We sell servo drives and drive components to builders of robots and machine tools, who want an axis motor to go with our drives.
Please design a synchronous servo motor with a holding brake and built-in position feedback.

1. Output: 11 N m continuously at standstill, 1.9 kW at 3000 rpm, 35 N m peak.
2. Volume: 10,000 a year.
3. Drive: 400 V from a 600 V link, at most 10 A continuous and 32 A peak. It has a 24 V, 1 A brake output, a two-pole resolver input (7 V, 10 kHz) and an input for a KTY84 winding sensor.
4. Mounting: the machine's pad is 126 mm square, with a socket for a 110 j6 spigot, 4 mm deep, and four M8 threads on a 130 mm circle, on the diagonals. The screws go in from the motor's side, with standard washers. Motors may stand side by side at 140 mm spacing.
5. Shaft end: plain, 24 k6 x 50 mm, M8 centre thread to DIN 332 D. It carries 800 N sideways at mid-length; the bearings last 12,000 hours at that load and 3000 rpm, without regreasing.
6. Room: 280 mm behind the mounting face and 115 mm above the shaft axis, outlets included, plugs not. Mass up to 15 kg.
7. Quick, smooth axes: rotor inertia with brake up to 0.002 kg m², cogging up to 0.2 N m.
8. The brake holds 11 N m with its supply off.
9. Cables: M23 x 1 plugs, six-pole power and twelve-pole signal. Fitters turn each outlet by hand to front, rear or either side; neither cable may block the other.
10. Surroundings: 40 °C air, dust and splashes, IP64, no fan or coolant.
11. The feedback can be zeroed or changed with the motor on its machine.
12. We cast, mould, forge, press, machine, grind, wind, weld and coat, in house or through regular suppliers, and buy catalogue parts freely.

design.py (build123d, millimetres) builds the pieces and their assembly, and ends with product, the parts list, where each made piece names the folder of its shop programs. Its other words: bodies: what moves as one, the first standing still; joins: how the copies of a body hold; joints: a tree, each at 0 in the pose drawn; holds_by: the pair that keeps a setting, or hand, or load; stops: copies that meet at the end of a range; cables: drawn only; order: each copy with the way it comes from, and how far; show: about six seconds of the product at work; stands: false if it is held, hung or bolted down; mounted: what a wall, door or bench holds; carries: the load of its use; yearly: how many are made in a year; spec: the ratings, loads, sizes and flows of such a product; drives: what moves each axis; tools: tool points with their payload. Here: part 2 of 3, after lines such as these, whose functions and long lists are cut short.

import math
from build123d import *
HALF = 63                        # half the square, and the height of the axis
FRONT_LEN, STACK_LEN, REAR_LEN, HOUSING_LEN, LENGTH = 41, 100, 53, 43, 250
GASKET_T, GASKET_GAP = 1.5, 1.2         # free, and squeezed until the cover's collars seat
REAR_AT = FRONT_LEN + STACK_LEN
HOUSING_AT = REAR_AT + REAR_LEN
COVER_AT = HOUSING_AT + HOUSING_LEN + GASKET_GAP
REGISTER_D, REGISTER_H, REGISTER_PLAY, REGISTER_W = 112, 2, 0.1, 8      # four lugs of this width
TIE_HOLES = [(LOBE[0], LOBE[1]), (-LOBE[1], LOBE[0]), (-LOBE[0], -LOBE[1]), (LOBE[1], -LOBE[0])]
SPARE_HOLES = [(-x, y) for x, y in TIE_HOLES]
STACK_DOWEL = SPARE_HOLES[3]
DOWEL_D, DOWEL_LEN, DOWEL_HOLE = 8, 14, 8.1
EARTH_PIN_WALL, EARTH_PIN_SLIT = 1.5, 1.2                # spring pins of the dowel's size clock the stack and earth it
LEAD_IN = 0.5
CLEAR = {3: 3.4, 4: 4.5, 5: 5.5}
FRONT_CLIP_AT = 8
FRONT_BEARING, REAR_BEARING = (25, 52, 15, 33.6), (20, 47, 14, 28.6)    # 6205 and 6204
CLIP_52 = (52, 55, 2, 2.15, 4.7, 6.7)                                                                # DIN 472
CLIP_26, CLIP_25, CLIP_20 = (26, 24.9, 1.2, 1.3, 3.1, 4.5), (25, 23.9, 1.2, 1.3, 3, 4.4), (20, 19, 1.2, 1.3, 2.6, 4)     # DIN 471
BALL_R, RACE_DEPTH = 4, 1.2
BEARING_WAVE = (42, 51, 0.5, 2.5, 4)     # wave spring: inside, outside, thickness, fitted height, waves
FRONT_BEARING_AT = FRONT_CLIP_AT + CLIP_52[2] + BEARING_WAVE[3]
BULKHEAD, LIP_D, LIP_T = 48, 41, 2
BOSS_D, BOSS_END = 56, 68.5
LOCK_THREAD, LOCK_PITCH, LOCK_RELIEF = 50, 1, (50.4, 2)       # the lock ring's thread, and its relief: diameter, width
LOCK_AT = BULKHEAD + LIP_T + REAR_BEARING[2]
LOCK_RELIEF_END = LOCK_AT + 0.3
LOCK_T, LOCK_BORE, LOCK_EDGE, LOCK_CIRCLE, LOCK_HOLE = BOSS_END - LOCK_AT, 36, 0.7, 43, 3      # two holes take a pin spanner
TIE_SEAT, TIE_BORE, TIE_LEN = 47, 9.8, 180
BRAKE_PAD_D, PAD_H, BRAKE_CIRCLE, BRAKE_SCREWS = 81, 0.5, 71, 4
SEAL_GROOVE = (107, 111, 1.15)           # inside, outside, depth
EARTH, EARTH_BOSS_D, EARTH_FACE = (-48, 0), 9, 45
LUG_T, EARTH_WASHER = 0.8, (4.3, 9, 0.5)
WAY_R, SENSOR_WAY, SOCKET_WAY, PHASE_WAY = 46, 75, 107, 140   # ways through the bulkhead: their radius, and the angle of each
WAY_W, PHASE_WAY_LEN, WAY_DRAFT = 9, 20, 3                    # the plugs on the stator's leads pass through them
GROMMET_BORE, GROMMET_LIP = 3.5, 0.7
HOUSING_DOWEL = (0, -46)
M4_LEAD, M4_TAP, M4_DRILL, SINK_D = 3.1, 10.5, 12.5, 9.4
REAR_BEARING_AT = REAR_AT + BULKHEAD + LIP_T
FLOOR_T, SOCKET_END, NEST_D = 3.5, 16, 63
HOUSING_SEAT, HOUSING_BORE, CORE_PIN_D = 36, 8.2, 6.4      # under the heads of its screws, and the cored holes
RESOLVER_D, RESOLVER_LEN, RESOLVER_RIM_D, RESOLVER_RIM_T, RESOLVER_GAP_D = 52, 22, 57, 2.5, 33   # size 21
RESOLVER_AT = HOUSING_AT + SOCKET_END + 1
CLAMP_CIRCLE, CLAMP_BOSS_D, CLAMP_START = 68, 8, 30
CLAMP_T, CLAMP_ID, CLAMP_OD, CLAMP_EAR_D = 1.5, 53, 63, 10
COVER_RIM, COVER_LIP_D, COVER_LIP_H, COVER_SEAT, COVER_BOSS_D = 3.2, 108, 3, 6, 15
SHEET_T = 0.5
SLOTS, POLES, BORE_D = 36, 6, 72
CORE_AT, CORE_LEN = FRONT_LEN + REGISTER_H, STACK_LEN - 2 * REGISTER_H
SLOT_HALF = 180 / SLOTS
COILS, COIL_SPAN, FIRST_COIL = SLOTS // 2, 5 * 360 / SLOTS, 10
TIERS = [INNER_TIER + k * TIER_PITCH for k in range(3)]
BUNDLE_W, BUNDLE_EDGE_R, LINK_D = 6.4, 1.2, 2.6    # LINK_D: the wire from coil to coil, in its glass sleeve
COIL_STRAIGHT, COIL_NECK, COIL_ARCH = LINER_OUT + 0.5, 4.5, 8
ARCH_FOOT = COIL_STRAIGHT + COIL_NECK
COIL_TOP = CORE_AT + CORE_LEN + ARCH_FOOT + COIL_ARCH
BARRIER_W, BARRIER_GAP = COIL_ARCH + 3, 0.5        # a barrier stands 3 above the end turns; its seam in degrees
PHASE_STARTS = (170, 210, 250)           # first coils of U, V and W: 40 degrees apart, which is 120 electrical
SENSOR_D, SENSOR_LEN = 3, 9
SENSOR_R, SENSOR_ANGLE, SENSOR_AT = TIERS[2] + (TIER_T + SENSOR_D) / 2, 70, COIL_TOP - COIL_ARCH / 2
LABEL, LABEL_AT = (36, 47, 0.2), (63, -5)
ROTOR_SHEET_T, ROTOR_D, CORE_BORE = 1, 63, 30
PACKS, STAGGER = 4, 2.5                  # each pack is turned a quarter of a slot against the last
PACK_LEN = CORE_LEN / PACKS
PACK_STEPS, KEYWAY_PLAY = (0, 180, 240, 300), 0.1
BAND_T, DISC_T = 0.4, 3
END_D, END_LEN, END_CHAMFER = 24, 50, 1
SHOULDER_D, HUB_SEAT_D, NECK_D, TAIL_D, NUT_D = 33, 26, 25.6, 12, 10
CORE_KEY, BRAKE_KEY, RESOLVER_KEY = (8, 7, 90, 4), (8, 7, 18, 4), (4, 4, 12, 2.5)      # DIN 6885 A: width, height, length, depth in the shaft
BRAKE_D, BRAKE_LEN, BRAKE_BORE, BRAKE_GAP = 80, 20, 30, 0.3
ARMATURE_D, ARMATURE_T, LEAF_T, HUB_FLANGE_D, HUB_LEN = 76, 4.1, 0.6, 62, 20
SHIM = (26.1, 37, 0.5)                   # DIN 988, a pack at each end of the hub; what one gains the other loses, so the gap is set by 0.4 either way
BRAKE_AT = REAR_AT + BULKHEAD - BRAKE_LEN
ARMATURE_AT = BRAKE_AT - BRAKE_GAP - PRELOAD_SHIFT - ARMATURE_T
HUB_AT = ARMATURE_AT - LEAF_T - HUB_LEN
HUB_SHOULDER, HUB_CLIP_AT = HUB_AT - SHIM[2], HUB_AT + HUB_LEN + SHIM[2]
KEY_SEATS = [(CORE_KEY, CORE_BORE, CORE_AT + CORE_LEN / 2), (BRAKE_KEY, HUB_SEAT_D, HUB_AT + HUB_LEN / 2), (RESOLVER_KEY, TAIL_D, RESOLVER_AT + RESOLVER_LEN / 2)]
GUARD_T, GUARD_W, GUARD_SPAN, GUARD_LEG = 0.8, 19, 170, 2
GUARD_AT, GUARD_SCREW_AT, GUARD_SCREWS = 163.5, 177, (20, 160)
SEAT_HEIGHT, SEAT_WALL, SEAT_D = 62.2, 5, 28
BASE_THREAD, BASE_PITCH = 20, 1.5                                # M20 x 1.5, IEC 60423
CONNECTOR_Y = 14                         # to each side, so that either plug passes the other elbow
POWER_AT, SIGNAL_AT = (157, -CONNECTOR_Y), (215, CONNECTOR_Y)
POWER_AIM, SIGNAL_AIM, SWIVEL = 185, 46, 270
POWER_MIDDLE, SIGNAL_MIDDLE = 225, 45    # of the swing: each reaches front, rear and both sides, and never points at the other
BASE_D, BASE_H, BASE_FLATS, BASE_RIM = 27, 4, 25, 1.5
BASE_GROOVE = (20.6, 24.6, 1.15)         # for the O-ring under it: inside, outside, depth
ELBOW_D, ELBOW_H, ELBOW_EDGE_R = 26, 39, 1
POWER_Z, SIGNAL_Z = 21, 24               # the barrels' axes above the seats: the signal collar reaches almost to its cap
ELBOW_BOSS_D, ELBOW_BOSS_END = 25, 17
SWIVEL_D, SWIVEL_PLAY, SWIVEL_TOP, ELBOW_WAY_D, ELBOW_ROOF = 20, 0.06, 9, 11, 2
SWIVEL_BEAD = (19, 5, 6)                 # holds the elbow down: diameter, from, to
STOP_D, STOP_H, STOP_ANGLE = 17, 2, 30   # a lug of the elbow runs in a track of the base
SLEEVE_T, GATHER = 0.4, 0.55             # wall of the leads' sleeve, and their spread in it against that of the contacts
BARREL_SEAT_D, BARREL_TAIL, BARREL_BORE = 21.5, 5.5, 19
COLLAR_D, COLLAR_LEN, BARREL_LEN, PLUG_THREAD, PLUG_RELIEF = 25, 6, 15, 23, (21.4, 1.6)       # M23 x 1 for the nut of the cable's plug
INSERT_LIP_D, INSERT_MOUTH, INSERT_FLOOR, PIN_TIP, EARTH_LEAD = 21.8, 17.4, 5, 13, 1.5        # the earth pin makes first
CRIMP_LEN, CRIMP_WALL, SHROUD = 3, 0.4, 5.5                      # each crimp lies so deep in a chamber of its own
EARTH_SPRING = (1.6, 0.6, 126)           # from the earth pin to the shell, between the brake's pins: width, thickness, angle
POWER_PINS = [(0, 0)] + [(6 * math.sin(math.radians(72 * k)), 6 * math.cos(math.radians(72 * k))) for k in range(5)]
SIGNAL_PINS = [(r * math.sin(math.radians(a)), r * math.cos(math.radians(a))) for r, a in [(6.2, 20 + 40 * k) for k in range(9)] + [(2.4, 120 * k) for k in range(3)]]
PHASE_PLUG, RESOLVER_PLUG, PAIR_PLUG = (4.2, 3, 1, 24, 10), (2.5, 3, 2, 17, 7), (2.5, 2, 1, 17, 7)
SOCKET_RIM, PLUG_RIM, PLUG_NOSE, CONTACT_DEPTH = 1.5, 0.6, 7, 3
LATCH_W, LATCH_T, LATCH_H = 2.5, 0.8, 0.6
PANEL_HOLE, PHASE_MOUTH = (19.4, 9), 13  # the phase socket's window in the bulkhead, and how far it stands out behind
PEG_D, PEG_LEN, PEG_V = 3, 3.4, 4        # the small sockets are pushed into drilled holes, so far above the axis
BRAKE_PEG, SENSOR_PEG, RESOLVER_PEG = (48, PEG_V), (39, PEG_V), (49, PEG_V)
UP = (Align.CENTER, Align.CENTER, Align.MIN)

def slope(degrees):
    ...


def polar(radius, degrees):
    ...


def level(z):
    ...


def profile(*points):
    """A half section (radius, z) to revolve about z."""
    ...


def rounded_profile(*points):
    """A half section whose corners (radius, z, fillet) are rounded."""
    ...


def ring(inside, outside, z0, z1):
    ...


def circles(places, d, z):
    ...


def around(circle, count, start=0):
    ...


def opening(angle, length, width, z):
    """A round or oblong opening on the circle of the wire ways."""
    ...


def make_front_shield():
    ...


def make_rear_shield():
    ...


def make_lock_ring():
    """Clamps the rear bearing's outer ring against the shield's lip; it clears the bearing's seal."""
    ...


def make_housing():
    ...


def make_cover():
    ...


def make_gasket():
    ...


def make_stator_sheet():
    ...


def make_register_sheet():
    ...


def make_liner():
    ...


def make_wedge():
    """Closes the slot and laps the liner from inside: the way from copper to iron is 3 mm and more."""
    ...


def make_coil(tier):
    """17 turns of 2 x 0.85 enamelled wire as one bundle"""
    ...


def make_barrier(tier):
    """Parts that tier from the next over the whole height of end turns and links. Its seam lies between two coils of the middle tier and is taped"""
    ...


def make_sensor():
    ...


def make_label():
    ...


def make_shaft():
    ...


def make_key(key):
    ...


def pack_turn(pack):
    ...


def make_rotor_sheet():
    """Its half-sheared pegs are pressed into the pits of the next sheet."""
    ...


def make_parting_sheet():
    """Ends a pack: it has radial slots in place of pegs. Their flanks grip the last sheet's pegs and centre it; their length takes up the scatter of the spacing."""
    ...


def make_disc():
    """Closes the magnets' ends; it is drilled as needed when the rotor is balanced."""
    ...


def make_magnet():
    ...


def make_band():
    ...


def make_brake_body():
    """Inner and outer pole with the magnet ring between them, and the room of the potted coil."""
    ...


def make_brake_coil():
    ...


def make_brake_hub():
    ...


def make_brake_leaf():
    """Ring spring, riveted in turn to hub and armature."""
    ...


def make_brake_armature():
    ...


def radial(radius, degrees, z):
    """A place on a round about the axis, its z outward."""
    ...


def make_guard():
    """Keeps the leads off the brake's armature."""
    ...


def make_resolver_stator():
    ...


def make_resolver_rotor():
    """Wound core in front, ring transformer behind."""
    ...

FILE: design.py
def make_clamp_ring():
    with BuildPart() as clamp:
        with BuildSketch() as section:
            Circle(CLAMP_OD / 2)
            with PolarLocations(CLAMP_CIRCLE / 2 - CLAMP_EAR_D / 4, 3, CLAMP_START):
                SlotCenterToCenter(CLAMP_EAR_D / 2, CLAMP_EAR_D)
            fillet([v for v in section.vertices() if abs(math.hypot(v.X, v.Y) - CLAMP_OD / 2) < 0.01 and abs(v.Y) > 0.01], 2)
            Circle(CLAMP_ID / 2, mode=Mode.SUBTRACT)
            with PolarLocations(CLAMP_CIRCLE / 2, 3, CLAMP_START):
                Circle(CLEAR[3] / 2, mode=Mode.SUBTRACT)
        extrude(amount=CLAMP_T)
    return clamp.part


# ======================================================================== connectors

def port_plane(x, height):
    return Plane((x, 0, height), x_dir=(0, 1, 0), z_dir=(1, 0, 0))


def make_base():
    """The receptacle's fixed part. The seal and the friction ring of its swivel are not drawn"""
    r, neck, stub, bore, (bead, low, high) = BASE_D / 2, (SWIVEL_D - SWIVEL_PLAY) / 2, BASE_THREAD / 2, ELBOW_WAY_D / 2, SWIVEL_BEAD
    with BuildPart() as base:
        revolve(profile((bore, -SEAT_WALL), (stub - 1, -SEAT_WALL), (stub, 1 - SEAT_WALL), (stub, 0), (r, 0), (r, BASE_H - LEAD_IN), (r - LEAD_IN, BASE_H), (neck, BASE_H),
                        (neck, SWIVEL_TOP), (bore, SWIVEL_TOP)), Axis.Z)
        revolve(ring(*BASE_GROOVE[:2], 0, BASE_GROOVE[2]), Axis.Z, mode=Mode.SUBTRACT)
        revolve(ring(bead - SWIVEL_PLAY, SWIVEL_D, low, high), Axis.Z, mode=Mode.SUBTRACT)
        track = SWIVEL + STOP_ANGLE
        revolve(ring(STOP_D - 0.2, SWIVEL_D, SWIVEL_TOP - STOP_H - 0.1, SWIVEL_TOP).rotate(Axis.Z, 180 - track / 2), Axis.Z, track, mode=Mode.SUBTRACT)
        with Locations((0, 0, BASE_RIM)), PolarLocations(BASE_FLATS / 2 + 1, 2, 45):
            Box(2, BASE_D, BASE_H, align=UP, mode=Mode.SUBTRACT)
    return base.part


def make_elbow(height):
    """The receptacle's turning part, closed in metal, with its barrel at that height."""
    r, hollow, (bead, low, high) = ELBOW_D / 2, SWIVEL_D / 2, SWIVEL_BEAD
    with BuildPart() as elbow:
        revolve(rounded_profile((0, BASE_H), (r, BASE_H), (r, ELBOW_H, ELBOW_EDGE_R), (0, ELBOW_H)), Axis.Z)
        with BuildSketch(port_plane(0, height)):
            Circle(ELBOW_BOSS_D / 2)
        extrude(amount=ELBOW_BOSS_END)
        # room for the leads, bead, stop lug and the barrel's seat
        revolve(ring(0, 2 * hollow, BASE_H, ELBOW_H - ELBOW_ROOF), Axis.Z, mode=Mode.SUBTRACT)
        revolve(ring(bead, 2 * hollow, low + SWIVEL_PLAY / 2, high - SWIVEL_PLAY / 2), Axis.Z)
        revolve(ring(STOP_D, 2 * hollow, SWIVEL_TOP - STOP_H, SWIVEL_TOP).rotate(Axis.Z, 180 - STOP_ANGLE / 2), Axis.Z, STOP_ANGLE)
        for d, depth in ((BARREL_BORE, ELBOW_BOSS_END), (BARREL_SEAT_D, BARREL_TAIL)):
            with BuildSketch(port_plane(ELBOW_BOSS_END, height)):
                Circle(d / 2)
            extrude(amount=-depth, mode=Mode.SUBTRACT)
    return elbow.part


def make_barrel():
    bore, tail, collar, thread, relief = BARREL_BORE / 2, BARREL_SEAT_D / 2, COLLAR_D / 2, PLUG_THREAD / 2, PLUG_RELIEF[0] / 2
    with BuildPart() as barrel:
        revolve(profile((bore, -BARREL_TAIL), (tail, -BARREL_TAIL), (tail, 0), (collar, 0), (collar, COLLAR_LEN - 0.5), (collar - 0.5, COLLAR_LEN), (relief, COLLAR_LEN),
                        (relief, COLLAR_LEN + PLUG_RELIEF[1]), (thread, COLLAR_LEN + PLUG_RELIEF[1]), (thread, BARREL_LEN - 0.7), (thread - 0.7, BARREL_LEN), (bore, BARREL_LEN)), Axis.Z)
    return barrel.part


def earth_spring():
    width, thick, angle = EARTH_SPRING
    with BuildPart() as spring:
        with BuildSketch(level(CRIMP_LEN - thick)):
            Rectangle(BARREL_BORE, width, rotation=angle, align=(Align.MIN, Align.CENTER))
            Circle(BARREL_BORE / 2, mode=Mode.INTERSECT)
        extrude(amount=thick)
    return spring.part


def make_insert(pins, d, earthed=False):
    """Insulator, sealed in the barrel and round its contacts, with a key for the plug."""
    r, lip, mouth = BARREL_BORE / 2, INSERT_LIP_D / 2, INSERT_MOUTH / 2
    with BuildPart() as insert:
        revolve(profile((0, INSERT_FLOOR), (mouth, INSERT_FLOOR), (mouth, BARREL_LEN + 0.4), (mouth + 0.6, BARREL_LEN + 1), (lip, BARREL_LEN + 1), (lip, BARREL_LEN), (r, BARREL_LEN),
                        (r, -SHROUD), (0, -SHROUD)), Axis.Z)
        with Locations((0, -mouth, INSERT_FLOOR)):
            Box(1.6, 1.4, PIN_TIP - INSERT_FLOOR, align=UP)
        extrude(circles(pins, d, 0), INSERT_FLOOR, mode=Mode.SUBTRACT)
        extrude(circles(pins, d + 2 * CRIMP_WALL, -SHROUD), SHROUD + CRIMP_LEN, mode=Mode.SUBTRACT)
        if earthed:
            add(earth_spring(), mode=Mode.SUBTRACT)
    return insert.part


def make_contact(d, tip=PIN_TIP):
    crimp = d / 2 + CRIMP_WALL
    with BuildPart() as pin:
        revolve(rounded_profile((0, 0), (crimp, 0), (crimp, CRIMP_LEN), (d / 2, CRIMP_LEN), (d / 2, tip, 0.4 * d), (0, tip)), Axis.Z)
    return pin.part


def make_earth_contact(d):
    """Leads the other pins, and earths barrel and elbow through its spring."""
    with BuildPart() as pin:
        add(make_contact(d, PIN_TIP + EARTH_LEAD))
        add(earth_spring())
    return pin.part


def make_sleeve():
    """Lines the base, gathers the leads and keeps them off its edges while the elbow is turned."""
    with BuildPart() as sleeve:
        revolve(ring(ELBOW_WAY_D - 2 * SLEEVE_T, ELBOW_WAY_D + 0.06, -SEAT_WALL - 0.5, SWIVEL_TOP + 0.5), Axis.Z)
    return sleeve.part


# ======================================================================== inner plugs: the socket's mouth is z = 0, the plug comes from +z, the latch lies on +y

def cavities(plug):
    pitch, columns, rows, *_ = plug
    return [((i - (columns - 1) / 2) * pitch, (j - (rows - 1) / 2) * pitch) for j in range(rows) for i in range(columns)]


def plug_size(plug, rim):
    return plug[0] * plug[1] + 2 * rim, plug[0] * plug[2] + 2 * rim


def plug_section(plug, rim, z):
    """One corner is cut off, so that the plug enters one way only."""
    with BuildSketch(level(z)) as section:
        Rectangle(*plug_size(plug, rim))
        chamfer(section.vertices().sort_by_distance((20, -20, 0))[0], 1)
    return section.sketch


def side_view(*points):
    """A section (y, z) through the latch."""
    with BuildSketch(Plane.YZ) as section:
        Polygon(*points, align=None)
    return section.sketch


def socket_body(plug):
    (wide, high), length = plug_size(plug, SOCKET_RIM), plug[3]
    with BuildPart() as socket:
        with Locations((0, 0, -length)):
            Box(wide, high, length, align=UP)
        extrude(plug_section(plug, PLUG_RIM + 0.1, 0), -PLUG_NOSE, mode=Mode.SUBTRACT)
        extrude(circles(cavities(plug), 0.7 * plug[0], -length), CONTACT_DEPTH, mode=Mode.SUBTRACT)
        extrude(side_view((high / 2, -3), (high / 2 + LATCH_H, -3), (high / 2, -1)), LATCH_W / 2, both=True)
    return socket.part


def make_socket(plug):
    """With a push-in peg, whose crush ribs are drawn as it sits"""
    rib = PEG_D / 2 + 0.04
    with BuildPart() as peg:
        revolve(profile((0, 0), (rib, 0), (rib, PEG_LEN - 0.3), (rib - 0.3, PEG_LEN), (0, PEG_LEN)), Axis.Z)
    with BuildPart() as socket:
        add(socket_body(plug))
        with Locations(Location((0, -plug_size(plug, SOCKET_RIM)[1] / 2, -plug[3] / 2), (90, 0, 0))):
            add(peg.part)
    return socket.part


def make_phase_socket():
    """Snaps into the bulkhead from inside: a flange in front of it, two sprung ears behind."""
    side, edge = plug_size(PHASE_PLUG, SOCKET_RIM)[0] / 2, PANEL_HOLE[0] / 2
    behind, floor = 0.15 - PHASE_MOUTH, BULKHEAD + PAD_H - REAR_LEN - PHASE_MOUTH
    ear = profile((side, -1), (side, -3), (side + 0.4, -3), (edge + LATCH_H - LATCH_T - 0.1, behind), (edge + LATCH_H - 0.1, behind), (side + 0.4 + LATCH_T, -2))
    with BuildPart() as socket:
        add(socket_body(PHASE_PLUG))
        with BuildSketch(level(floor)):
            RectangleRounded(PANEL_HOLE[0] - 0.2, PANEL_HOLE[1] - 0.2, 1)
        extrude(amount=-PHASE_MOUTH - floor - 0.5)
        with BuildSketch(level(floor)):
            RectangleRounded(PANEL_HOLE[0] + 3, PANEL_HOLE[1] - 0.2, 1)
        extrude(amount=-1.2)
        for turn in (0, 180):
            extrude(ear.rotate(Axis.Z, turn), LATCH_W / 2, both=True)
    return socket.part


def make_plug(plug):
    out, top, roof = plug[4], plug_size(plug, PLUG_RIM)[1] / 2, plug_size(plug, SOCKET_RIM)[1] / 2 + 0.05
    arm, hook = roof + LATCH_H, -3.1
    with BuildPart() as piece:
        extrude(plug_section(plug, PLUG_RIM, -PLUG_NOSE), PLUG_NOSE + out)
        extrude(circles(cavities(plug), 0.7 * plug[0], out), -CONTACT_DEPTH, mode=Mode.SUBTRACT)
        extrude(side_view((top, out), (top, out - 1.5), (arm, out - 1.5), (arm, hook), (roof, hook), (arm, hook - 1.5), (arm + LATCH_T, hook - 1.5), (arm + LATCH_T, out)), LATCH_W / 2, both=True)
    return piece.part


# ======================================================================== standard parts

def hexagon(flats, z):
    with BuildSketch(level(z)) as section:
        RegularPolygon(flats / 2, 6, major_radius=False)
    return section.sketch


def make_screw(d, length):
    """ISO 4762"""
    head, key = {3: (5.5, 2.5), 4: (7, 3), 5: (8.5, 4)}[d]
    with BuildPart() as screw:
        revolve(profile((0, -length), (0.38 * d, -length), (d / 2, 0.12 * d - length), (d / 2, 0), (head / 2, 0), (head / 2, 0.9 * d), (head / 2 - 0.1 * d, d), (0, d)), Axis.Z)
        extrude(hexagon(key, d), -0.55 * d, mode=Mode.SUBTRACT)
    return screw.part


def make_sunk_screw(length):
    """ISO 10642 M4"""
    with BuildPart() as screw:
        revolve(profile((0, -length), (1.6, -length), (2, 0.4 - length), (2, -2.48), (4.48, 0), (0, 0)), Axis.Z)
        extrude(hexagon(2.5, 0), -1.8, mode=Mode.SUBTRACT)
    return screw.part


def make_nut():
    """ISO 10511 M10 x 1, with its nylon ring"""
    with BuildPart() as nut:
        extrude(hexagon(16, 0), 11.4)
        revolve(profile((NUT_D / 2, 0), (8, 0), (9.5, 1.2), (9.5, 7.2), (8, 8.4), (7.5, 8.4), (7.5, 10.3), (6.4, 11.4), (NUT_D / 2, 11.4)), Axis.Z, mode=Mode.INTERSECT)
    return nut.part


def make_ring(inside, outside, height):
    with BuildPart() as piece:
        revolve(ring(inside, outside, 0, height), Axis.Z)
    return piece.part


def make_dowel(d, length):
    with BuildPart() as pin:
        Cylinder(d / 2, length, align=UP)
        chamfer(pin.edges().filter_by(GeomType.CIRCLE), d / 10)
    return pin.part


def make_spring_pin():
    """ISO 8752, drawn as it sits."""
    with BuildPart() as pin:
        add(make_dowel(DOWEL_D, DOWEL_LEN))
        Cylinder(DOWEL_D / 2 - EARTH_PIN_WALL, DOWEL_LEN, align=UP, mode=Mode.SUBTRACT)
        Box(DOWEL_D, EARTH_PIN_SLIT, DOWEL_LEN, align=(Align.MIN, Align.CENTER, Align.MIN), mode=Mode.SUBTRACT)
    return pin.part


def make_inner_ring(bearing):
    bore, _, width, inner = bearing
    with BuildPart() as piece:
        revolve(profile((bore / 2 + 0.3, 0), (inner / 2, 0), (inner / 2, width), (bore / 2 + 0.3, width), (bore / 2, width - 0.3), (bore / 2, 0.3)), Axis.Z)
        with Locations((0, 0, width / 2)):      # raceway
            Torus(inner / 2 + BALL_R - RACE_DEPTH, BALL_R + 0.02, mode=Mode.SUBTRACT)
    return piece.part


def make_outer_ring(bearing):
    """With its seals, and the balls as a ring that runs in the raceway."""
    _, outside, width, inner = bearing
    r, land, lip = outside / 2, outside / 2 - 3.2, inner / 2 + 0.05
    with BuildPart() as piece:
        revolve(profile((lip, 0.4), (land, 0.4), (land, 0), (r - 0.3, 0), (r, 0.3), (r, width - 0.3), (r - 0.3, width), (land, width), (land, width - 0.4), (lip, width - 0.4)), Axis.Z)
        with Locations((0, 0, width / 2)):
            Torus(inner / 2 + BALL_R - RACE_DEPTH, BALL_R)
    return piece.part


def make_circlip(clip):
    """DIN 471 on a shaft, DIN 472 in a bore; its lugs point to +y."""
    seat, groove, thick, _, back, lug = clip
    r, out = groove / 2, 1 if groove < seat else -1
    eyes = [polar(r + out * lug * 0.45, 90 + side * math.degrees(0.75 * lug / r)) for side in (-1, 1)]
    rims = [((0, 0), r), ((0, -out * back / 4), r + out * back * 0.75)][::out]
    with BuildPart() as piece:
        with BuildSketch():
            with Locations(rims[1][0]):
                Circle(rims[1][1])
            with Locations(rims[0][0]):
                Circle(rims[0][1], mode=Mode.SUBTRACT)
            with Locations(*eyes):
                Circle(0.42 * lug)
                Circle(0.2 * lug, mode=Mode.SUBTRACT)
            Rectangle(1.1 * lug - out * 0.5 * lug, seat, align=(Align.CENTER, Align.MIN), mode=Mode.SUBTRACT)
        extrude(amount=thick)
    return piece.part


def make_wave_spring(wave):
    """One turn with a gap; drawn 0.2 into each seat."""
    inside, outside, thick, height, waves = wave
    swing, step = (height + 0.4 - thick) / 2, 30 / waves
    lows = [(a, swing - 0.2 - swing * math.cos(math.radians(waves * a))) for a in [(3 + k) * step for k in range(12 * waves)]]
    with BuildPart() as spring:
        loft([ring(inside, outside, z, z + thick).rotate(Axis.Z, a) for a, z in lows])
    return spring.part


def make_o_ring(bore, cord):
    with BuildPart() as seal:
        Torus((bore + cord) / 2, cord / 2)
    return seal.part


def make_grommet(length):
    """Slit, laid round the leads and pushed into the bulkhead until its barb catches; its long collar lines the window in the housing's floor."""
    wall = REAR_LEN - BULKHEAD - PAD_H
    with BuildPart() as grommet:
        for grow, start, height, taper in ((2 * GROMMET_LIP, 0, -1.5, 30), (0, 0, wall, 0), (2 * GROMMET_LIP, wall, FLOOR_T + 0.5, 0)):
            extrude(opening(0, length + grow, WAY_W + grow, start), height, taper=taper)
        extrude(opening(0, length - WAY_W + GROMMET_BORE, GROMMET_BORE, -1.5), wall + FLOOR_T + 2, mode=Mode.SUBTRACT)
    return grommet.part


def make_lug():
    """Ring terminal M4, its crimp barrel toward +y."""
    with BuildPart() as lug:
        with BuildSketch():
            Circle(4)
            Rectangle(3.6, 8, align=(Align.CENTER, Align.MIN))
            Circle(2.15, mode=Mode.SUBTRACT)
        extrude(amount=LUG_T)
        with BuildSketch(Plane.XZ.offset(-7)):
            with Locations((0, 1.9)):
                Circle(1.8)
        extrude(amount=-5)
    return lug.part


# ======================================================================== places

AXIS = Plane((0, 0, HALF), x_dir=(0, 1, 0), z_dir=(1, 0, 0)).location
POWER = Location((*POWER_AT, HALF + SEAT_HEIGHT), (0, 0, POWER_AIM))
SIGNAL = Location((*SIGNAL_AT, HALF + SEAT_HEIGHT), (0, 0, SIGNAL_AIM))
POWER_PORT, SIGNAL_PORT = POWER * port_plane(ELBOW_BOSS_END, POWER_Z).location, SIGNAL * port_plane(ELBOW_BOSS_END, SIGNAL_Z).location
FLIP = Rot(0, 180, 0)
SHEETS, END_SHEETS, PACK_SHEETS = round(CORE_LEN / SHEET_T), round(REGISTER_H / SHEET_T), round(PACK_LEN / ROTOR_SHEET_T) - 1
COIL_ANGLES = [[FIRST_COIL + (3 * k + tier) * 360 / COILS for k in range(POLES)] for tier in range(3)]
LUG_TURN = 15


def on_axis(x, turn=0, at=(0, 0)):
    return AXIS * Location((*at, x), (0, 0, turn))


def in_pack(pack, k):
    return on_axis(CORE_AT + pack * PACK_LEN + k * ROTOR_SHEET_T, PACK_STEPS[pack] + pack_turn(pack))


def pegged(plug, at, floor, out):
    """A small socket on a floor that faces out (1 rearward, -1 forward), its mouth down."""
    return Plane((floor + out * plug_size(plug, SOCKET_RIM)[1] / 2, at[0], HALF + at[1] - plug[3] / 2), x_dir=(0, out, 0), z_dir=(0, 0, -1)).location


PHASE_SOCKET = on_axis(HOUSING_AT + PHASE_MOUTH, SOCKET_WAY - 90, polar(WAY_R, SOCKET_WAY))
BRAKE_SOCKET = pegged(PAIR_PLUG, BRAKE_PEG, REAR_AT + BULKHEAD + PAD_H, -1)
SENSOR_SOCKET, RESOLVER_SOCKET = pegged(PAIR_PLUG, SENSOR_PEG, HOUSING_AT + FLOOR_T, 1), pegged(RESOLVER_PLUG, RESOLVER_PEG, HOUSING_AT + FLOOR_T, 1)


def key_place(key, diameter, at):
    return Location((at, 0, HALF + diameter / 2 - key[3]))


def spot(x, radius, degrees):
    y, z = polar(radius, degrees)
    return Vector(x, y, HALF + z)


def lead(d, colour, corners, elbow=None):
    """A lead through corners, each rounded to more than three diameters; what lies above the seat turns with the elbow."""
    ways = [(b - a).normalized() for a, b in zip(corners, corners[1:])]
    points = [(corners[0], ways[0])]
    for corner, before, after in zip(corners[1:], ways, ways[1:]):
        reach = 3.15 * d * slope(before.get_angle(after) / 2)
        points += [(corner - before * reach, before), (corner + after * reach, after)]
    points.append((corners[-1], ways[-1]))
    points = [p for p, q in zip(points, points[1:] + [None]) if not q or (q[0] - p[0]).length > 0.5]
    return {"d": d, "finish": colour, "through": [[elbow if elbow and p.Z > HALF + SEAT_HEIGHT else "stator", [round(v, 2) for v in p], [round(v, 3) for v in way]] for p, way in points]}


def from_pin(elbow, height, pin):
    """From a contact's crimp barrel, straight out of its chamber, to the corner over its place in the base."""
    side, up = pin
    return [(elbow * Pos(x, y, height + up)).position for x, y in ((ELBOW_BOSS_END, side), (ELBOW_BOSS_END - SHROUD + 0.5, side), (-GATHER * up, GATHER * side))]


def into_socket(place, plug, k, run=5):
    """Straight into the back of a socket, on to contact k."""
    return [(place * Pos(*cavities(plug)[k], z)).position for z in (-plug[3] - run, CONTACT_DEPTH - plug[3])]


def into_plug(place, plug, k, run=5):
    return [(place * Pos(*cavities(plug)[k], z)).position for z in (plug[4] + run, plug[4] - CONTACT_DEPTH)]


def power_lead(d, colour, pin, height, *onward):
    start = from_pin(POWER, POWER_Z, POWER_PINS[pin])
    foot = Vector(start[-1].X, start[-1].Y, HALF + height)
    return lead(d, colour, [*start, foot, foot + Vector(5.5 * d, 0, 0), *onward], "power elbow")


def tier_of(coil):
    return next(tier for tier, angles in enumerate(COIL_ANGLES) if coil % 360 in angles)


def laced(start, end, lanes, height):
    """Corners along the back of the end turns, 10 degrees apart, from one radius to another."""
    count = round(abs(end - start) / 10)
    return [spot(COIL_TOP + height, lanes[0] + (lanes[1] - lanes[0]) * k / count, start + (end - start) * k / count) for k in range(count + 1)]


def coil_link(start, end):
    """From coil to coil. Within a phase it lies on its tier, below the barriers' edge; to the star point it climbs over them."""
    lanes, step = (TIERS[tier_of(start)], TIERS[tier_of(end)]), math.copysign(10, end - start)
    height, root = (LINK_D / 2, step) if lanes[0] == lanes[1] else (LINK_D / 2 + BARRIER_W - COIL_ARCH, 0)
    along = laced(start + root + 1.2 * step, end - root - 1.2 * step, lanes, height)
    return lead(LINK_D, "#d9c9a0 plastic", [spot(COIL_TOP - 0.1, lanes[0], start + root), *along, spot(COIL_TOP - 0.1, lanes[1], end - root)])


def phase_lead(k, colour):
    """From the first coil of a string along the end turns, through the bulkhead, and in a loop into the phase plug."""
    start, tier, angle, loop = PHASE_STARTS[k], TIERS[tier_of(PHASE_STARTS[k])], PHASE_WAY + 4 * (1 - k), 13 - 2.5 * k
    lane, plug = WAY_R + 3.4 - 2.3 * k, into_plug(PHASE_SOCKET, PHASE_PLUG, 2 - k, loop)
    return lead(2.2, f"{colour} plastic", [spot(COIL_TOP - 0.1, tier, start + 14), *laced(start, angle + 16, (tier, lane), BARRIER_W - COIL_ARCH + 1.4),
                                           spot(COIL_TOP + BARRIER_W - COIL_ARCH + 1.4, lane, angle), spot(BRAKE_AT + 3, lane, angle), spot(BRAKE_AT + 15, WAY_R, angle), spot(plug[0].X, WAY_R, angle), *plug])


def brake_leads():
    leads = []
    for k, (pin, colour) in enumerate(((1, "red plastic"), (5, "blue plastic"))):
        plug, angle = into_plug(BRAKE_SOCKET, PAIR_PLUG, k, 4), -40 + 5 * k
        leads += [power_lead(1.4, colour, pin, 52.5, *[spot(x + 1.6 * k, r - 1.6 * k, a) for x, r, a in ((171, 52.5, 88), (176, 51, 62), (183, 49, 42))], *into_socket(BRAKE_SOCKET, PAIR_PLUG, k)),
                  lead(1.4, colour, [spot(plug[0].X, BRAKE_D / 2, angle), spot(plug[0].X, 49 - 2 * k, angle), *plug])]
    return leads


def signal_leads():
    """The receptacle's leads to its two sockets, the sensor's and the resolver's to their plugs; all are long enough to be mated outside the housing."""
    pins = sorted((from_pin(SIGNAL, SIGNAL_Z, pin) for pin in SIGNAL_PINS[:8]), key=lambda start: start[-1].X)
    ends = [(SENSOR_SOCKET, PAIR_PLUG, k) for k in range(2)] + [(RESOLVER_SOCKET, RESOLVER_PLUG, k) for k in range(6)]
    colours, leads = [f"{name} plastic" for name in ("white", "brown", "red", "black", "yellow", "blue", "orange", "grey")], []
    for start, end, colour in zip(pins, ends, colours):
        x, y, socket = start[-1].X, start[-1].Y, into_socket(*end)
        lane = WAY_R + 0.35 * (socket[0].Y - RESOLVER_PEG[0])
        leads.append(lead(1, colour, [*start, Vector(x, y, HALF + lane + 0.5 * (y - CONNECTOR_Y)), spot(x, lane + 1, 55), *socket], "signal elbow"))
    for k, colour in enumerate(colours[:2]):
        tip, angle, plug, high = spot(SENSOR_AT + SENSOR_LEN / 2, SENSOR_R, SENSOR_ANGLE + 1.2 * k - 0.6), SENSOR_WAY + 1.4 * k - 0.7, into_plug(SENSOR_SOCKET, PAIR_PLUG, k), RESOLVER_AT + 11
        leads.append(lead(1, colour, [tip, tip + Vector(4, 0, 0), spot(BRAKE_AT, WAY_R, angle), spot(RESOLVER_AT - 6, WAY_R, angle), *[spot(x, 40.5 + 1.2 * k, a) for x, a in ((high - 14, 58), (high, 40), (high, 10))],
                                      Vector(high, plug[0].Y, plug[0].Z), *plug]))
    for k, colour in enumerate(colours[2:]):
        row, column = divmod(k, 3)
        angle, high, plug = -40 + 6 * column + 3 * row, COVER_AT + 3 - 1.5 * row, into_plug(RESOLVER_SOCKET, RESOLVER_PLUG, k, 7 - 2.5 * row)
        leads.append(lead(1, colour, [spot(RESOLVER_AT + RESOLVER_LEN - 1, 21.5, angle), spot(high, 21.5, angle), spot(high, WAY_R - 1, angle / 2 - 12), *plug]))
    return leads


def copies(name, count, first=1):
    return [f"{name}-{k}" for k in range(first, first + count)]


def put(what, way=None, travel=0, **words):
    return {"put": what if isinstance(what, list) else [what], **({"from": list(way), "travel": travel} if way else {}), **words}


if __name__ == "__main__":
    stator_sheet, register_sheet, rotor_sheet, parting_sheet = make_stator_sheet(), make_register_sheet(), make_rotor_sheet(), make_parting_sheet()
    liner, wedge, magnet, disc, shim = make_liner(), make_wedge(), make_magnet(), make_disc(), make_ring(*SHIM)
    inner_coil, middle_coil, outer_coil, inner_barrier, outer_barrier = make_coil(0), make_coil(1), make_coil(2), make_barrier(0), make_barrier(1)
    base_seal, sleeve, pair_socket, pair_plug = make_o_ring(21, 1.5), make_sleeve(), make_socket(PAIR_PLUG), make_plug(PAIR_PLUG)
    earth_pin, power_pin, signal_pin = make_spring_pin(), make_contact(2), make_contact(1)
    tie_screw, housing_screw, cover_screw, brake_screw = make_screw(5, TIE_LEN), make_screw(4, 45), make_screw(4, 16), make_sunk_screw(12)
    clamp_screw, guard_screw = make_screw(3, 8), make_screw(3, 5)
    barriers_at = (CORE_AT - ARCH_FOOT - BARRIER_W, CORE_AT + CORE_LEN + ARCH_FOOT)
    assembly = Compound(children=[
        on_axis(0) * make_front_shield(),  # Front shield-1
        on_axis(REAR_AT) * make_rear_shield(),  # Rear shield-1
        on_axis(HOUSING_AT) * make_housing(),  # Resolver housing-1
        on_axis(COVER_AT) * make_cover(),  # Cover-1
        on_axis(COVER_AT - (GASKET_GAP + GASKET_T) / 2) * make_gasket(),  # Cover gasket-1
        on_axis(HOUSING_AT - SEAL_GROOVE[2] / 2) * make_o_ring(107.5, 1.5),  # Housing seal-1
        *[on_axis(CORE_AT + k * SHEET_T) * stator_sheet for k in range(SHEETS)],  # Stator sheet
        *[on_axis(x + k * SHEET_T) * register_sheet for x in (FRONT_LEN, CORE_AT + CORE_LEN) for k in range(END_SHEETS)],  # Register sheet
        *[on_axis(CORE_AT, SLOT_HALF + k * 360 / SLOTS) * liner for k in range(SLOTS)],  # Slot liner
        *[on_axis(CORE_AT, SLOT_HALF + k * 360 / SLOTS) * wedge for k in range(SLOTS)],  # Slot wedge
        *[on_axis(CORE_AT, a) * inner_coil for a in COIL_ANGLES[0]],  # Inner coil
        *[on_axis(CORE_AT, a) * middle_coil for a in COIL_ANGLES[1]],  # Middle coil
        *[on_axis(CORE_AT, a) * outer_coil for a in COIL_ANGLES[2]],  # Outer coil
        *[on_axis(x, BARRIER_GAP / 2) * inner_barrier for x in barriers_at],  # Inner phase barrier
        *[on_axis(x, 60 + BARRIER_GAP / 2) * outer_barrier for x in barriers_at],  # Outer phase barrier
        on_axis(SENSOR_AT, 0, polar(SENSOR_R, SENSOR_ANGLE)) * make_sensor(),  # Temperature sensor-1
        Location((*LABEL_AT, 2 * HALF)) * make_label(),  # Rating label-1
        *[on_axis(x - DOWEL_LEN / 2, 0, STACK_DOWEL) * earth_pin for x in (FRONT_LEN, REAR_AT)],  # Earth pin
        on_axis(REAR_AT + BULKHEAD + PAD_H, 0, HOUSING_DOWEL) * make_dowel(DOWEL_D, DOWEL_LEN),  # Dowel-1
        *[on_axis(REAR_AT + TIE_SEAT, 0, at) * tie_screw for at in TIE_HOLES],  # Tie screw
        *[on_axis(HOUSING_AT + HOUSING_SEAT, 0, at) * housing_screw for at in SPARE_HOLES],  # Housing screw
        *[on_axis(COVER_AT + COVER_SEAT, 0, at) * cover_screw for at in TIE_HOLES],  # Cover screw
        on_axis(0) * make_shaft(),  # Shaft-1
        key_place(*KEY_SEATS[0]) * make_key(CORE_KEY),  # Core key-1
        *[in_pack(p, k) * rotor_sheet for p in range(PACKS) for k in range(PACK_SHEETS)],  # Rotor sheet
        *[in_pack(p, PACK_SHEETS) * parting_sheet for p in range(PACKS)],  # Parting sheet
        *[on_axis(x) * disc for x in (CORE_AT - DISC_T, CORE_AT + CORE_LEN)],  # Balancing disc
        *[on_axis(CORE_AT + p * PACK_LEN + 0.1, pack_turn(p) + k * 360 / POLES) * magnet for p in range(PACKS) for k in range(POLES)],  # Magnet
        on_axis(CORE_AT - DISC_T) * make_band(),  # Rotor band-1

        on_axis(FRONT_BEARING_AT) * make_inner_ring(FRONT_BEARING),  # Front bearing inner ring-1
        on_axis(FRONT_BEARING_AT) * make_outer_ring(FRONT_BEARING),  # Front bearing outer ring-1
        on_axis(FRONT_CLIP_AT, 180) * make_circlip(CLIP_52),  # Front bore circlip-1
        on_axis(FRONT_BEARING_AT - CLIP_25[2], -40) * make_circlip(CLIP_25),  # Front shaft circlip-1
        on_axis(FRONT_BEARING_AT - BEARING_WAVE[3], 250) * make_wave_spring(BEARING_WAVE),  # Wave spring-1
        on_axis(REAR_BEARING_AT) * make_inner_ring(REAR_BEARING),  # Rear bearing inner ring-1
        on_axis(REAR_BEARING_AT) * make_outer_ring(REAR_BEARING),  # Rear bearing outer ring-1
        on_axis(REAR_AT + LOCK_AT) * make_lock_ring(),  # Lock ring-1
        on_axis(REAR_BEARING_AT + REAR_BEARING[2]) * make_circlip(CLIP_20),  # Rear shaft circlip-1
        key_place(*KEY_SEATS[1]) * make_key(BRAKE_KEY),  # Brake key-1
        on_axis(HUB_AT) * make_brake_hub(),  # Brake hub-1
        *[on_axis(x) * shim for x in (HUB_SHOULDER, HUB_AT + HUB_LEN)],  # Brake shim
        on_axis(HUB_CLIP_AT, 180) * make_circlip(CLIP_26),  # Hub circlip-1
        on_axis(HUB_AT + HUB_LEN) * make_brake_leaf(),  # Brake spring-1
        on_axis(ARMATURE_AT) * make_brake_armature(),  # Brake armature-1
        on_axis(BRAKE_AT) * make_brake_body(),  # Brake body-1
        on_axis(BRAKE_AT) * make_brake_coil(),  # Brake coil-1
        *[on_axis(HOUSING_AT - (SINK_D - 8.96) / 2, 0, at) * brake_screw for at in around(BRAKE_CIRCLE, BRAKE_SCREWS, 45)],  # Brake screw
        on_axis(GUARD_AT) * make_guard(),  # Lead guard-1
        *[AXIS * radial(BRAKE_D / 2 + GUARD_T, a, GUARD_SCREW_AT) * guard_screw for a in GUARD_SCREWS],  # Guard screw
        on_axis(REAR_AT + EARTH_FACE, -LUG_TURN, EARTH) * FLIP * make_lug(),  # Earth lug-1
        on_axis(REAR_AT + EARTH_FACE - LUG_T, 0, EARTH) * FLIP * make_ring(*EARTH_WASHER),  # Earth washer-1
        on_axis(REAR_AT + EARTH_FACE - LUG_T - EARTH_WASHER[2], 0, EARTH) * FLIP * make_screw(4, 8),  # Earth screw-1
        on_axis(REAR_AT + BULKHEAD + PAD_H, SENSOR_WAY) * make_grommet(WAY_W),  # Sensor grommet-1
        on_axis(REAR_AT + BULKHEAD + PAD_H, PHASE_WAY) * make_grommet(PHASE_WAY_LEN),  # Phase grommet-1
        PHASE_SOCKET * make_phase_socket(),  # Phase socket-1
        PHASE_SOCKET * make_plug(PHASE_PLUG),  # Phase plug-1
        *[place * pair_socket for place in (BRAKE_SOCKET, SENSOR_SOCKET)],  # Two-pole socket
        *[place * pair_plug for place in (BRAKE_SOCKET, SENSOR_SOCKET)],  # Two-pole plug
        RESOLVER_SOCKET * make_socket(RESOLVER_PLUG),  # Six-pole socket-1
        RESOLVER_SOCKET * make_plug(RESOLVER_PLUG),  # Six-pole plug-1
        key_place(*KEY_SEATS[2]) * make_key(RESOLVER_KEY),  # Resolver key-1
        on_axis(RESOLVER_AT) * make_resolver_rotor(),  # Resolver rotor-1
        on_axis(RESOLVER_AT + RESOLVER_LEN) * make_nut(),  # Resolver nut-1
        on_axis(RESOLVER_AT) * make_resolver_stator(),  # Resolver stator-1
        on_axis(RESOLVER_AT + RESOLVER_LEN) * make_clamp_ring(),  # Clamp ring-1
        *[on_axis(RESOLVER_AT + RESOLVER_LEN + CLAMP_T, 0, at) * clamp_screw for at in around(CLAMP_CIRCLE, 3, CLAMP_START)],  # Clamp screw
        *[place * Pos(0, 0, BASE_GROOVE[2] / 2) * base_seal for place in (POWER, SIGNAL)],  # Base seal
        *[place * sleeve for place in (POWER, SIGNAL)],  # Lead sleeve
        POWER * Rot(0, 0, POWER_MIDDLE - POWER_AIM) * make_base(),  # Power base-1
        POWER * make_elbow(POWER_Z),  # Power elbow-1
        POWER_PORT * make_barrel(),  # Power barrel-1
        POWER_PORT * make_insert(POWER_PINS, 2, earthed=True),  # Power insert-1
        POWER_PORT * make_earth_contact(2),  # Earth contact-1
        *[POWER_PORT * Pos(*at) * power_pin for at in POWER_PINS[1:]],  # Power contact
        SIGNAL * Rot(0, 0, SIGNAL_MIDDLE - SIGNAL_AIM) * make_base(),  # Signal base-1
        SIGNAL * make_elbow(SIGNAL_Z),  # Signal elbow-1
        SIGNAL_PORT * make_barrel(),  # Signal barrel-1
        SIGNAL_PORT * make_insert(SIGNAL_PINS, 1),  # Signal insert-1
        *[SIGNAL_PORT * Pos(*at) * signal_pin for at in SIGNAL_PINS],  # Signal contact
    ])

FRONT, REAR, ABOVE, BELOW = (-1, 0, 0), (1, 0, 0), (0, 0, 1), (0, 0, -1)
STACK = copies("Register sheet", END_SHEETS) + copies("Stator sheet", SHEETS) + copies("Register sheet", END_SHEETS, END_SHEETS + 1)
ROTOR_PACKS = [[*copies("Rotor sheet", PACK_SHEETS, p * PACK_SHEETS + 1), f"Parting sheet-{p + 1}"] for p in range(PACKS)]
CORE = ["Balancing disc-1", *[sheet for pack in ROTOR_PACKS for sheet in pack], "Balancing disc-2"]
ARMATURE = ["Brake hub-1", "Brake spring-1", "Brake armature-1"]
TIER_NAMES = ("Inner", "Middle", "Outer")
# each coil with the numbers of its two slots
WINDING = [[(f"{name} coil-{k + 1}", [round((a + side * COIL_SPAN / 2 - SLOT_HALF) * SLOTS / 360) % SLOTS + 1 for side in (-1, 1)]) for k, a in enumerate(angles)]
           for name, angles in zip(TIER_NAMES, COIL_ANGLES)]
# each receptacle: its place, the middle of its swing from the pose as drawn, and the copies that turn
CONNECTORS = {"Power": (POWER, POWER_MIDDLE - POWER_AIM, ["Power elbow-1", "Power barrel-1", "Power insert-1", "Earth contact-1", *copies("Power contact", len(POWER_PINS) - 1)]),
              "Signal": (SIGNAL, SIGNAL_MIDDLE - SIGNAL_AIM, ["Signal elbow-1", "Signal barrel-1", "Signal insert-1", *copies("Signal contact", len(SIGNAL_PINS))])}
PAIRS = [("Phase socket-1", "Phase plug-1"), ("Two-pole socket-1", "Two-pole plug-1"), ("Two-pole socket-2", "Two-pole plug-2"), ("Six-pole socket-1", "Six-pole plug-1")]
RECEPTACLE = "rotatable angled M23 {} receptacle with leads, {}, sealed IP67, M20 x 1.5 base, 270 deg friction swivel 8 N m"
POWER_UNIT = RECEPTACLE.format("power", "5 pins and leading earth pin bonded to its shell, 630 V 30 A")
SIGNAL_UNIT = RECEPTACLE.format("signal", "12 pins, 160 V 7 A")
WIRE = "enamelled copper wire 2 x 0.85, class F, wound to a motor coil of 17 turns, 8 A"
BRAKE_FIXED = "permanent-magnet holding brake 13 N m, magnet body with coil 24 V 19 W, two radial M3 holes to order"
BRAKE_MOVING = "holding brake 13 N m, armature with ring spring and hub, bore 26 with keyway 8"
LUG_END = (on_axis(REAR_AT + EARTH_FACE, -LUG_TURN, EARTH) * FLIP * Pos(0, 12, 1.9)).position


def receptacle_steps(n, kind):
    """It is screwed in from outside, leads first, with 20 N m and high-strength thread lock. Both threads are timed, so the swing ends where it should."""
    return [{"group": f"{kind.lower()} connector", "steps": [put([f"{kind} base-1", *CONNECTORS[kind][2]]), put(f"Lead sleeve-{n}", BELOW, 16), put(f"Base seal-{n}", BELOW, 8)]},
            put(f"@{kind.lower()} connector", ABOVE, 12)]


def pair_steps(name, socket, plug, side):
    """Mated in the open, then pushed on to its peg."""
    return [{"group": name, "steps": [put(socket), put(plug, BELOW, 10)]}, put(f"@{name}", side, 55)]


def wind(tier):
    """The coils of one phase are loaded into the inserter with their wedges and drawn in together; then their end turns are pressed out to the tier."""
    groups = [{"group": f"wedged {coil.lower()}", "steps": [put(coil), *[put(f"Slot wedge-{n}", (0, *polar(-1, n * 360 / SLOTS - SLOT_HALF)), 6) for n in slots]]} for coil, slots in WINDING[tier]]
    return [*groups, put([f"@{group['group']}" for group in groups], in_place="wound")]


def made(folder, material, finish, **words):
    return {"folder": folder, "material": material, "finish": finish, **words}


def bought(name, material, finish, grams=None, **words):
    return {"bought": name, "material": material, "finish": finish, **({"grams": grams} if grams else {}), **words}


def thread(male, d, pitch, start, end):
    return {"male": male, "d": d, "pitch": pitch, "from": list(start), "to": list(end)}


product = {
    "name": "Synchronous servo motor 11 N m, 126 frame, with holding brake and resolver",
    "yearly": 10000,
    "pieces": {
        "Front shield": made("front_shield", "aluminium A380", "aluminium"),      # the finish is that of its masked, bare front; its flanks are painted black like the body
        "Rear shield": made("rear_shield", "aluminium A380", "#38353a paint", threads=[thread(False, LOCK_THREAD, LOCK_PITCH, (0, 0, BOSS_END), (0, 0, LOCK_RELIEF_END))]),
        "Resolver housing": made("resolver_housing", "aluminium A380", "#38353a paint"),
        "Cover": made("cover", "aluminium A380", "#38353a paint"),
        "Cover gasket": made("cover_gasket", "rubber FKM", "black rubber"),
        "Stator sheet": made("stator_sheet", "electrical steel M400-50A", "#38353a paint"),      # insulated on both sides
        "Register sheet": made("register_sheet", "electrical steel M400-50A", "#38353a paint"),  # the same strip
        "Slot liner": made("slot_liner", "PET", "white plastic", flexible=True),
        "Slot wedge": made("slot_wedge", "PET", "white plastic", flexible=True),
        "Inner phase barrier": made("inner_barrier", "PET", "white plastic", flexible=True),
        "Outer phase barrier": made("outer_barrier", "PET", "white plastic", flexible=True),
        "Rating label": made("rating_label", "PET", "#e6e1e0 plastic"),
        "Shaft": made("shaft", "steel C45", "steel"),
        "Rotor sheet": made("rotor_sheet", "steel DC01", "steel"),
        "Parting sheet": made("parting_sheet", "steel DC01", "steel"),
        "Lock ring": made("lock_ring", "free-cutting steel 11SMnPb30", "steel", threads=[thread(True, LOCK_THREAD, LOCK_PITCH, (0, 0, 0), (0, 0, LOCK_T))]),
        "Balancing disc": made("balancing_disc", "aluminium 5052-H32", "aluminium"),
        "Lead guard": made("lead_guard", "galvanised steel DX51D", "zinc steel"),
        "Clamp ring": made("clamp_ring", "stainless steel 304", "stainless steel"),
        **{f"{name} coil": bought(WIRE, "copper", "copper", grams) for name, grams in zip(TIER_NAMES, (53, 55, 56))},
        "Magnet": bought("NdFeB arc magnet N38SH, R35 x R31.5 x 28 x 23.8", "neodymium magnet", "nickel", 18),
        "Rotor band": bought("aramid roving in epoxy resin, wound band", "aramid", "#c8a53c plastic", 12),
        "Temperature sensor": bought("temperature sensor KTY84-130, sleeved", "silicone", "black plastic"),
        "Front bearing inner ring": {"bought": "BEARING 6205"},
        "Front bearing outer ring": {"bought": "BEARING 6205", "finish": "blackened steel"},
        "Rear bearing inner ring": {"bought": "BEARING 6204"},
        "Rear bearing outer ring": {"bought": "BEARING 6204", "finish": "blackened steel"},
        "Front bore circlip": bought("circlip DIN 472 52 x 2", "spring steel", "blackened steel", flexible=True),
        "Front shaft circlip": bought("circlip DIN 471 25 x 1.2", "spring steel", "blackened steel", flexible=True),
        "Rear shaft circlip": bought("circlip DIN 471 20 x 1.2", "spring steel", "blackened steel", flexible=True),
        "Hub circlip": bought("circlip DIN 471 26 x 1.2", "spring steel", "blackened steel", flexible=True),
        "Brake shim": bought("shim ring DIN 988 26 x 37, pack of 0.5 in steps of 0.1", "steel", "steel"),
        "Wave spring": bought("wave spring washer 51 x 42 x 0.5 for bearing preload, 3.7 free, 140 N at 2.5", "spring steel", "steel", flexible=True),
        "Core key": bought("parallel key DIN 6885 A 8 x 7 x 90", "steel C45", "steel"),
        "Brake key": bought("parallel key DIN 6885 A 8 x 7 x 18", "steel C45", "steel"),
        "Resolver key": bought("parallel key DIN 6885 A 4 x 4 x 12", "steel C45", "steel"),
        "Brake hub": bought(BRAKE_MOVING, "steel", "steel", 170),
        "Brake spring": bought(BRAKE_MOVING, "spring steel", "blackened steel", 9),
        "Brake armature": bought(BRAKE_MOVING, "steel", "steel", 110),
        "Brake body": bought(BRAKE_FIXED, "steel", "zinc steel", 480, threads=[
            *[thread(False, 4, 0.7, (x, y, BRAKE_LEN), (x, y, BRAKE_LEN - 9)) for x, y in around(BRAKE_CIRCLE, BRAKE_SCREWS, 45)],
            *[thread(False, 3, 0.5, (*polar(BRAKE_D / 2, a), GUARD_SCREW_AT - BRAKE_AT), (*polar(BRAKE_D / 2 - 5.5, a), GUARD_SCREW_AT - BRAKE_AT)) for a in GUARD_SCREWS]]),
        "Brake coil": bought(BRAKE_FIXED, "copper", "copper", 95),
        "Resolver rotor": bought("frameless resolver size 21, 2 poles, rotor with ring transformer", "steel", "copper", 85),
        "Resolver stator": bought("frameless resolver size 21, 2 poles, stator 7 V 10 kHz, ratio 0.5", "steel", "aluminium", 170),
        **{name: piece for kind, unit in (("Power", POWER_UNIT), ("Signal", SIGNAL_UNIT)) for name, piece in {
            f"{kind} base": bought(unit, "zinc", "#38353a paint", threads=[thread(True, BASE_THREAD, BASE_PITCH, (0, 0, 0), (0, 0, -SEAT_WALL))]),
            f"{kind} elbow": bought(unit, "zinc", "#38353a paint"),
            f"{kind} barrel": bought(unit, "brass", "brass", threads=[thread(True, PLUG_THREAD, 1, (0, 0, BARREL_LEN), (0, 0, COLLAR_LEN + PLUG_RELIEF[1]))])}.items()},
        "Power insert": bought(POWER_UNIT, "PA6", "#2f8fc0 plastic", 4),
        "Power contact": bought(POWER_UNIT, "brass", "gold"),
        "Earth contact": bought(POWER_UNIT, "brass", "gold"),
        "Signal insert": bought(SIGNAL_UNIT, "PA6", "black plastic", 4),
        "Signal contact": bought(SIGNAL_UNIT, "brass", "gold"),
        # the crimp contacts inside the plugs and sockets are not drawn
        "Phase socket": bought("keyed panel socket, 3 poles, pitch 4.2, with crimp contacts, 600 V 13 A, 125 C", "PA6 V0", "white plastic", 3),
        "Phase plug": bought("keyed latching plug, 3 poles, pitch 4.2, with crimp contacts, 600 V 13 A, 125 C", "PA6 V0", "white plastic", 2),
        **{f"{name}-pole {half}": bought(f"keyed {kind}, {poles} poles, pitch 2.5, with crimp contacts, 3 A, 125 C", "PA6 V0", "black plastic")
           for name, poles in (("Two", 2), ("Six", 6)) for half, kind in (("socket", "wire socket with push-in foot"), ("plug", "latching plug"))},
        "Earth lug": bought("ring terminal M4 for 1.5 mm2, earth", "copper", "tin", 1),
        "Sensor grommet": bought("slit push-in cable grommet 3.5 x 9 x 4.5 with long collar", "silicone", "black rubber"),
        "Phase grommet": bought("slit oval push-in cable grommet for a 20 x 9 slot, with long collar", "silicone", "black rubber"),
        "Lead sleeve": bought("silicone lead sleeve 11 x 0.4, 15 long", "silicone", "#b5482f rubber"),
        "Housing seal": {"bought": "ORING 107.5x1.5", "material": "rubber FKM"},
        "Base seal": {"bought": "ORING 21x1.5", "material": "rubber FKM"},
        "Dowel": bought("half-length grooved pin ISO 8745 8 x 14", "steel", "steel"),      # the crests that grip stand 0.1 proud and are not drawn
        "Earth pin": bought("slotted spring pin ISO 8752 8 x 14, zinc-plated, 8.6 free", "spring steel", "zinc steel"),
        # The lock ring and all screws but the earth screw go in with medium thread-locking compound.
        "Tie screw": bought("long socket head tie screw M5 x 180, 8.8", "steel", "zinc steel", threads=[thread(True, 5, 0.8, (0, 0, 22 - TIE_LEN), (0, 0, -TIE_LEN))]),
        "Housing screw": {"bought": "ISO4762 M4x45"},
        "Cover screw": {"bought": "ISO4762 M4x16"},
        "Brake screw": {"bought": "ISO10642 M4x12"},
        "Earth screw": {"bought": "ISO4762 M4x8"},
        "Earth washer": {"bought": "DIN137 M4"},
        "Clamp screw": {"bought": "ISO4762 M3x8"},
        "Guard screw": {"bought": "ISO4762 M3x5"},
        "Resolver nut": {"bought": "ISO10511 M10x1"},
    },
    "bodies": {
        "stator": ["Front shield-1"],
        "rotor": ["Shaft-1", "Core key-1", *CORE, *copies("Magnet", PACKS * POLES), "Rotor band-1", "Front bearing inner ring-1", "Rear bearing inner ring-1", "Front shaft circlip-1",
                  "Rear shaft circlip-1", "Brake key-1", *ARMATURE, *copies("Brake shim", 2), "Hub circlip-1", "Resolver key-1", "Resolver rotor-1", "Resolver nut-1"],
        **{f"{kind.lower()} elbow": turning for kind, (_, _, turning) in CONNECTORS.items()},
    },
    "joins": [
        *[[a, b, "weld"] for a, b in zip(STACK, STACK[1:])],      # a TIG seam without filler in each side groove, under pressure; it also earths every sheet
        # the impregnating varnish seals the stack, and bonds liners, coils, wedges, barriers and sensor to all that they touch; one neighbour is named for each
        *[[liner, f"Stator sheet-{SHEETS // 2}", "glue"] for liner in copies("Slot liner", SLOTS)],
        *[[coil, f"Slot liner-{slots[0]}", "glue"] for tier in WINDING for coil, slots in tier],
        *[[f"Slot wedge-{n}", coil, "glue"] for tier in WINDING for coil, slots in tier for n in slots],
        *[[barrier, "Middle coil-1", "glue"] for barrier in copies("Inner phase barrier", 2) + copies("Outer phase barrier", 2)],
        ["Temperature sensor-1", "Outer coil-1", "glue"],
        ["Rating label-1", f"Stator sheet-{round((LABEL_AT[0] - CORE_AT) / SHEET_T)}", "glue"],
        # both ends of the stack are skimmed bare; an anaerobic flange sealant, which leaves metal on metal, closes them; the tie screws carry the load
        ["Front shield-1", STACK[0], "glue"], ["Rear shield-1", STACK[-1], "glue"],
        # each earth pin springs against the bare reamed hole of a shield and the bare cut edges of 14 sheets; one sheet is named
        ["Earth pin-1", "Front shield-1", "press"], ["Earth pin-1", STACK[END_SHEETS], "press"], ["Earth pin-2", "Rear shield-1", "press"], ["Earth pin-2", STACK[-END_SHEETS - 1], "press"],
        ["Dowel-1", "Rear shield-1", "press"],
        *[[a, b, "press"] for pack in ROTOR_PACKS for a, b in zip(pack, pack[1:])],      # interlocked in the die
        *[[sheet, "Shaft-1", "press"] for sheet in CORE],      # on the knurl
        *[[f"Magnet-{p * POLES + k + 1}", pack[PACK_SHEETS // 2], "glue"] for p, pack in enumerate(ROTOR_PACKS) for k in range(POLES)],
        *[["Rotor band-1", under, "glue"] for under in ("Magnet-1", CORE[0], CORE[-1])],      # its resin bonds it to both discs and to all magnets
        ["Front bearing inner ring-1", "Shaft-1", "press"], ["Rear bearing inner ring-1", "Shaft-1", "press"], ["Brake hub-1", "Shaft-1", "press"],
        ["Lead sleeve-1", "Power base-1", "press"], ["Lead sleeve-2", "Signal base-1", "press"],
        ["Phase socket-1", "Rear shield-1", "snap"], ["Two-pole socket-1", "Rear shield-1", "press"],
        ["Two-pole socket-2", "Resolver housing-1", "press"], ["Six-pole socket-1", "Resolver housing-1", "press"],
        *[[plug, socket, "snap"] for socket, plug in PAIRS],
    ],
    "joints": [
        {"name": "shaft", "type": "hinge", "on": "stator", "moves": "rotor", "at": [0, 0, HALF], "axis": [1, 0, 0]},
        # set once, with the plug on: 8 N m are 80 N at the end of a plug 100 long
        *[{"name": f"{kind.lower()} swivel", "type": "hinge", "on": "stator", "moves": f"{kind.lower()} elbow", "at": list(place.position), "axis": [0, 0, 1],
           "range": [middle - SWIVEL / 2, middle + SWIVEL / 2], "holds_by": [f"{kind} elbow-1", f"{kind} base-1"]} for kind, (place, middle, _) in CONNECTORS.items()],
    ],
    "stops": [{"joint": f"{kind.lower()} swivel", "at": middle + end * SWIVEL / 2, "between": [f"{kind} elbow-1", f"{kind} base-1"]}
              for kind, (_, middle, _) in CONNECTORS.items() for end in (-1, 1)],
    # 6 coils of 17 turns a phase on 2.3 mWb a pole give 1.4 N m/A: 11 N m at 8 A, 35 N m at 28 A, and 260 V between the lines at 3000 rpm
    # The rated torque is that at standstill; it falls to 6 N m at 3000 rpm
    "drives": [{"joint": "shaft", "by": ["Inner coil-1", "Magnet-1"], "rated": 11, "peak": 35, "speed": 18000, "brake": True}],
    "tools": [{"on": "Shaft-1", "at": [-END_LEN / 2, 0, HALF], "payload_kg": 80}],
    # Rails, all from the inverter in its cabinet, which has the line fuses, the current limit and the stop circuit; there is no board in the motor.
    #   Motor: 3 x 0 to 400 V from the 600 V link, 8 A, 28 A peak; power contacts U, V, W, 1.5 mm2 leads, the phase socket and plug, three strings of six coils in star.
    #     The strings start 120 electrical degrees apart and run the same way round; in each, every second coil is reversed.
    #   Earth: the middle power contact, by its spring to the connector's shell, and by its lead to its own screw in the rear shield; on by the earth pins to stack and front shield.
    #   Brake: 24 V, 0.8 A from the inverter's brake output with its varistor; two power contacts and a two-pole plug. A stop or loss of power drops it, and the brake holds.
    #   Resolver: 7 V 10 kHz, 50 mA excitation, with sine and cosine back to the inverter's resolver input; six signal contacts and the six-pole plug.
    #   Temperature sensor: 2 mA from the inverter's sensor input; two signal contacts and a two-pole plug, through the grommet in the bulkhead.
    "cables": [
        power_lead(2.2, "brown plastic", 4, 48.5, *into_socket(PHASE_SOCKET, PHASE_PLUG, 2, 3)),
        power_lead(2.2, "black plastic", 3, 48.5, *into_socket(PHASE_SOCKET, PHASE_PLUG, 1, 3)),
        power_lead(2.2, "grey plastic", 2, 50, *into_socket(PHASE_SOCKET, PHASE_PLUG, 0, 3)),
        power_lead(2.2, "#8fb52e plastic", 0, 50.6, spot(BRAKE_AT + 6, 53.5, 111), spot(BRAKE_AT + 10, 52, 126), spot(BRAKE_AT + 14, 50.5, 146), LUG_END),
        *[phase_lead(k, colour) for k, colour in enumerate(("brown", "black", "grey"))],
        *[coil_link(start - 60 * k, start - 60 * (k + 1)) for start in PHASE_STARTS for k in range(POLES - 1)],
        *[coil_link(a + 60, b + 60) for a, b in zip(PHASE_STARTS, PHASE_STARTS[1:])],      # the star point
        *brake_leads(),
        *signal_leads(),
    ],
    "order": [
        {"group": "stator", "steps": [
            put(STACK[0]), *[put(sheet, REAR, 3) for sheet in STACK[1:]],
            put(copies("Slot liner", SLOTS), REAR, 105),
            *wind(2), put("Outer phase barrier-1", FRONT, 15), put("Outer phase barrier-2", REAR, 15),
            *wind(1), put("Inner phase barrier-1", FRONT, 15), put("Inner phase barrier-2", REAR, 15), *wind(0),
            put("Temperature sensor-1", REAR, 12)]},
        *[{"group": f"pack {p + 1}", "steps": [put(pack[-1]), *[put(sheet, FRONT, 3) for sheet in pack[-2::-1]]]} for p, pack in enumerate(ROTOR_PACKS)],
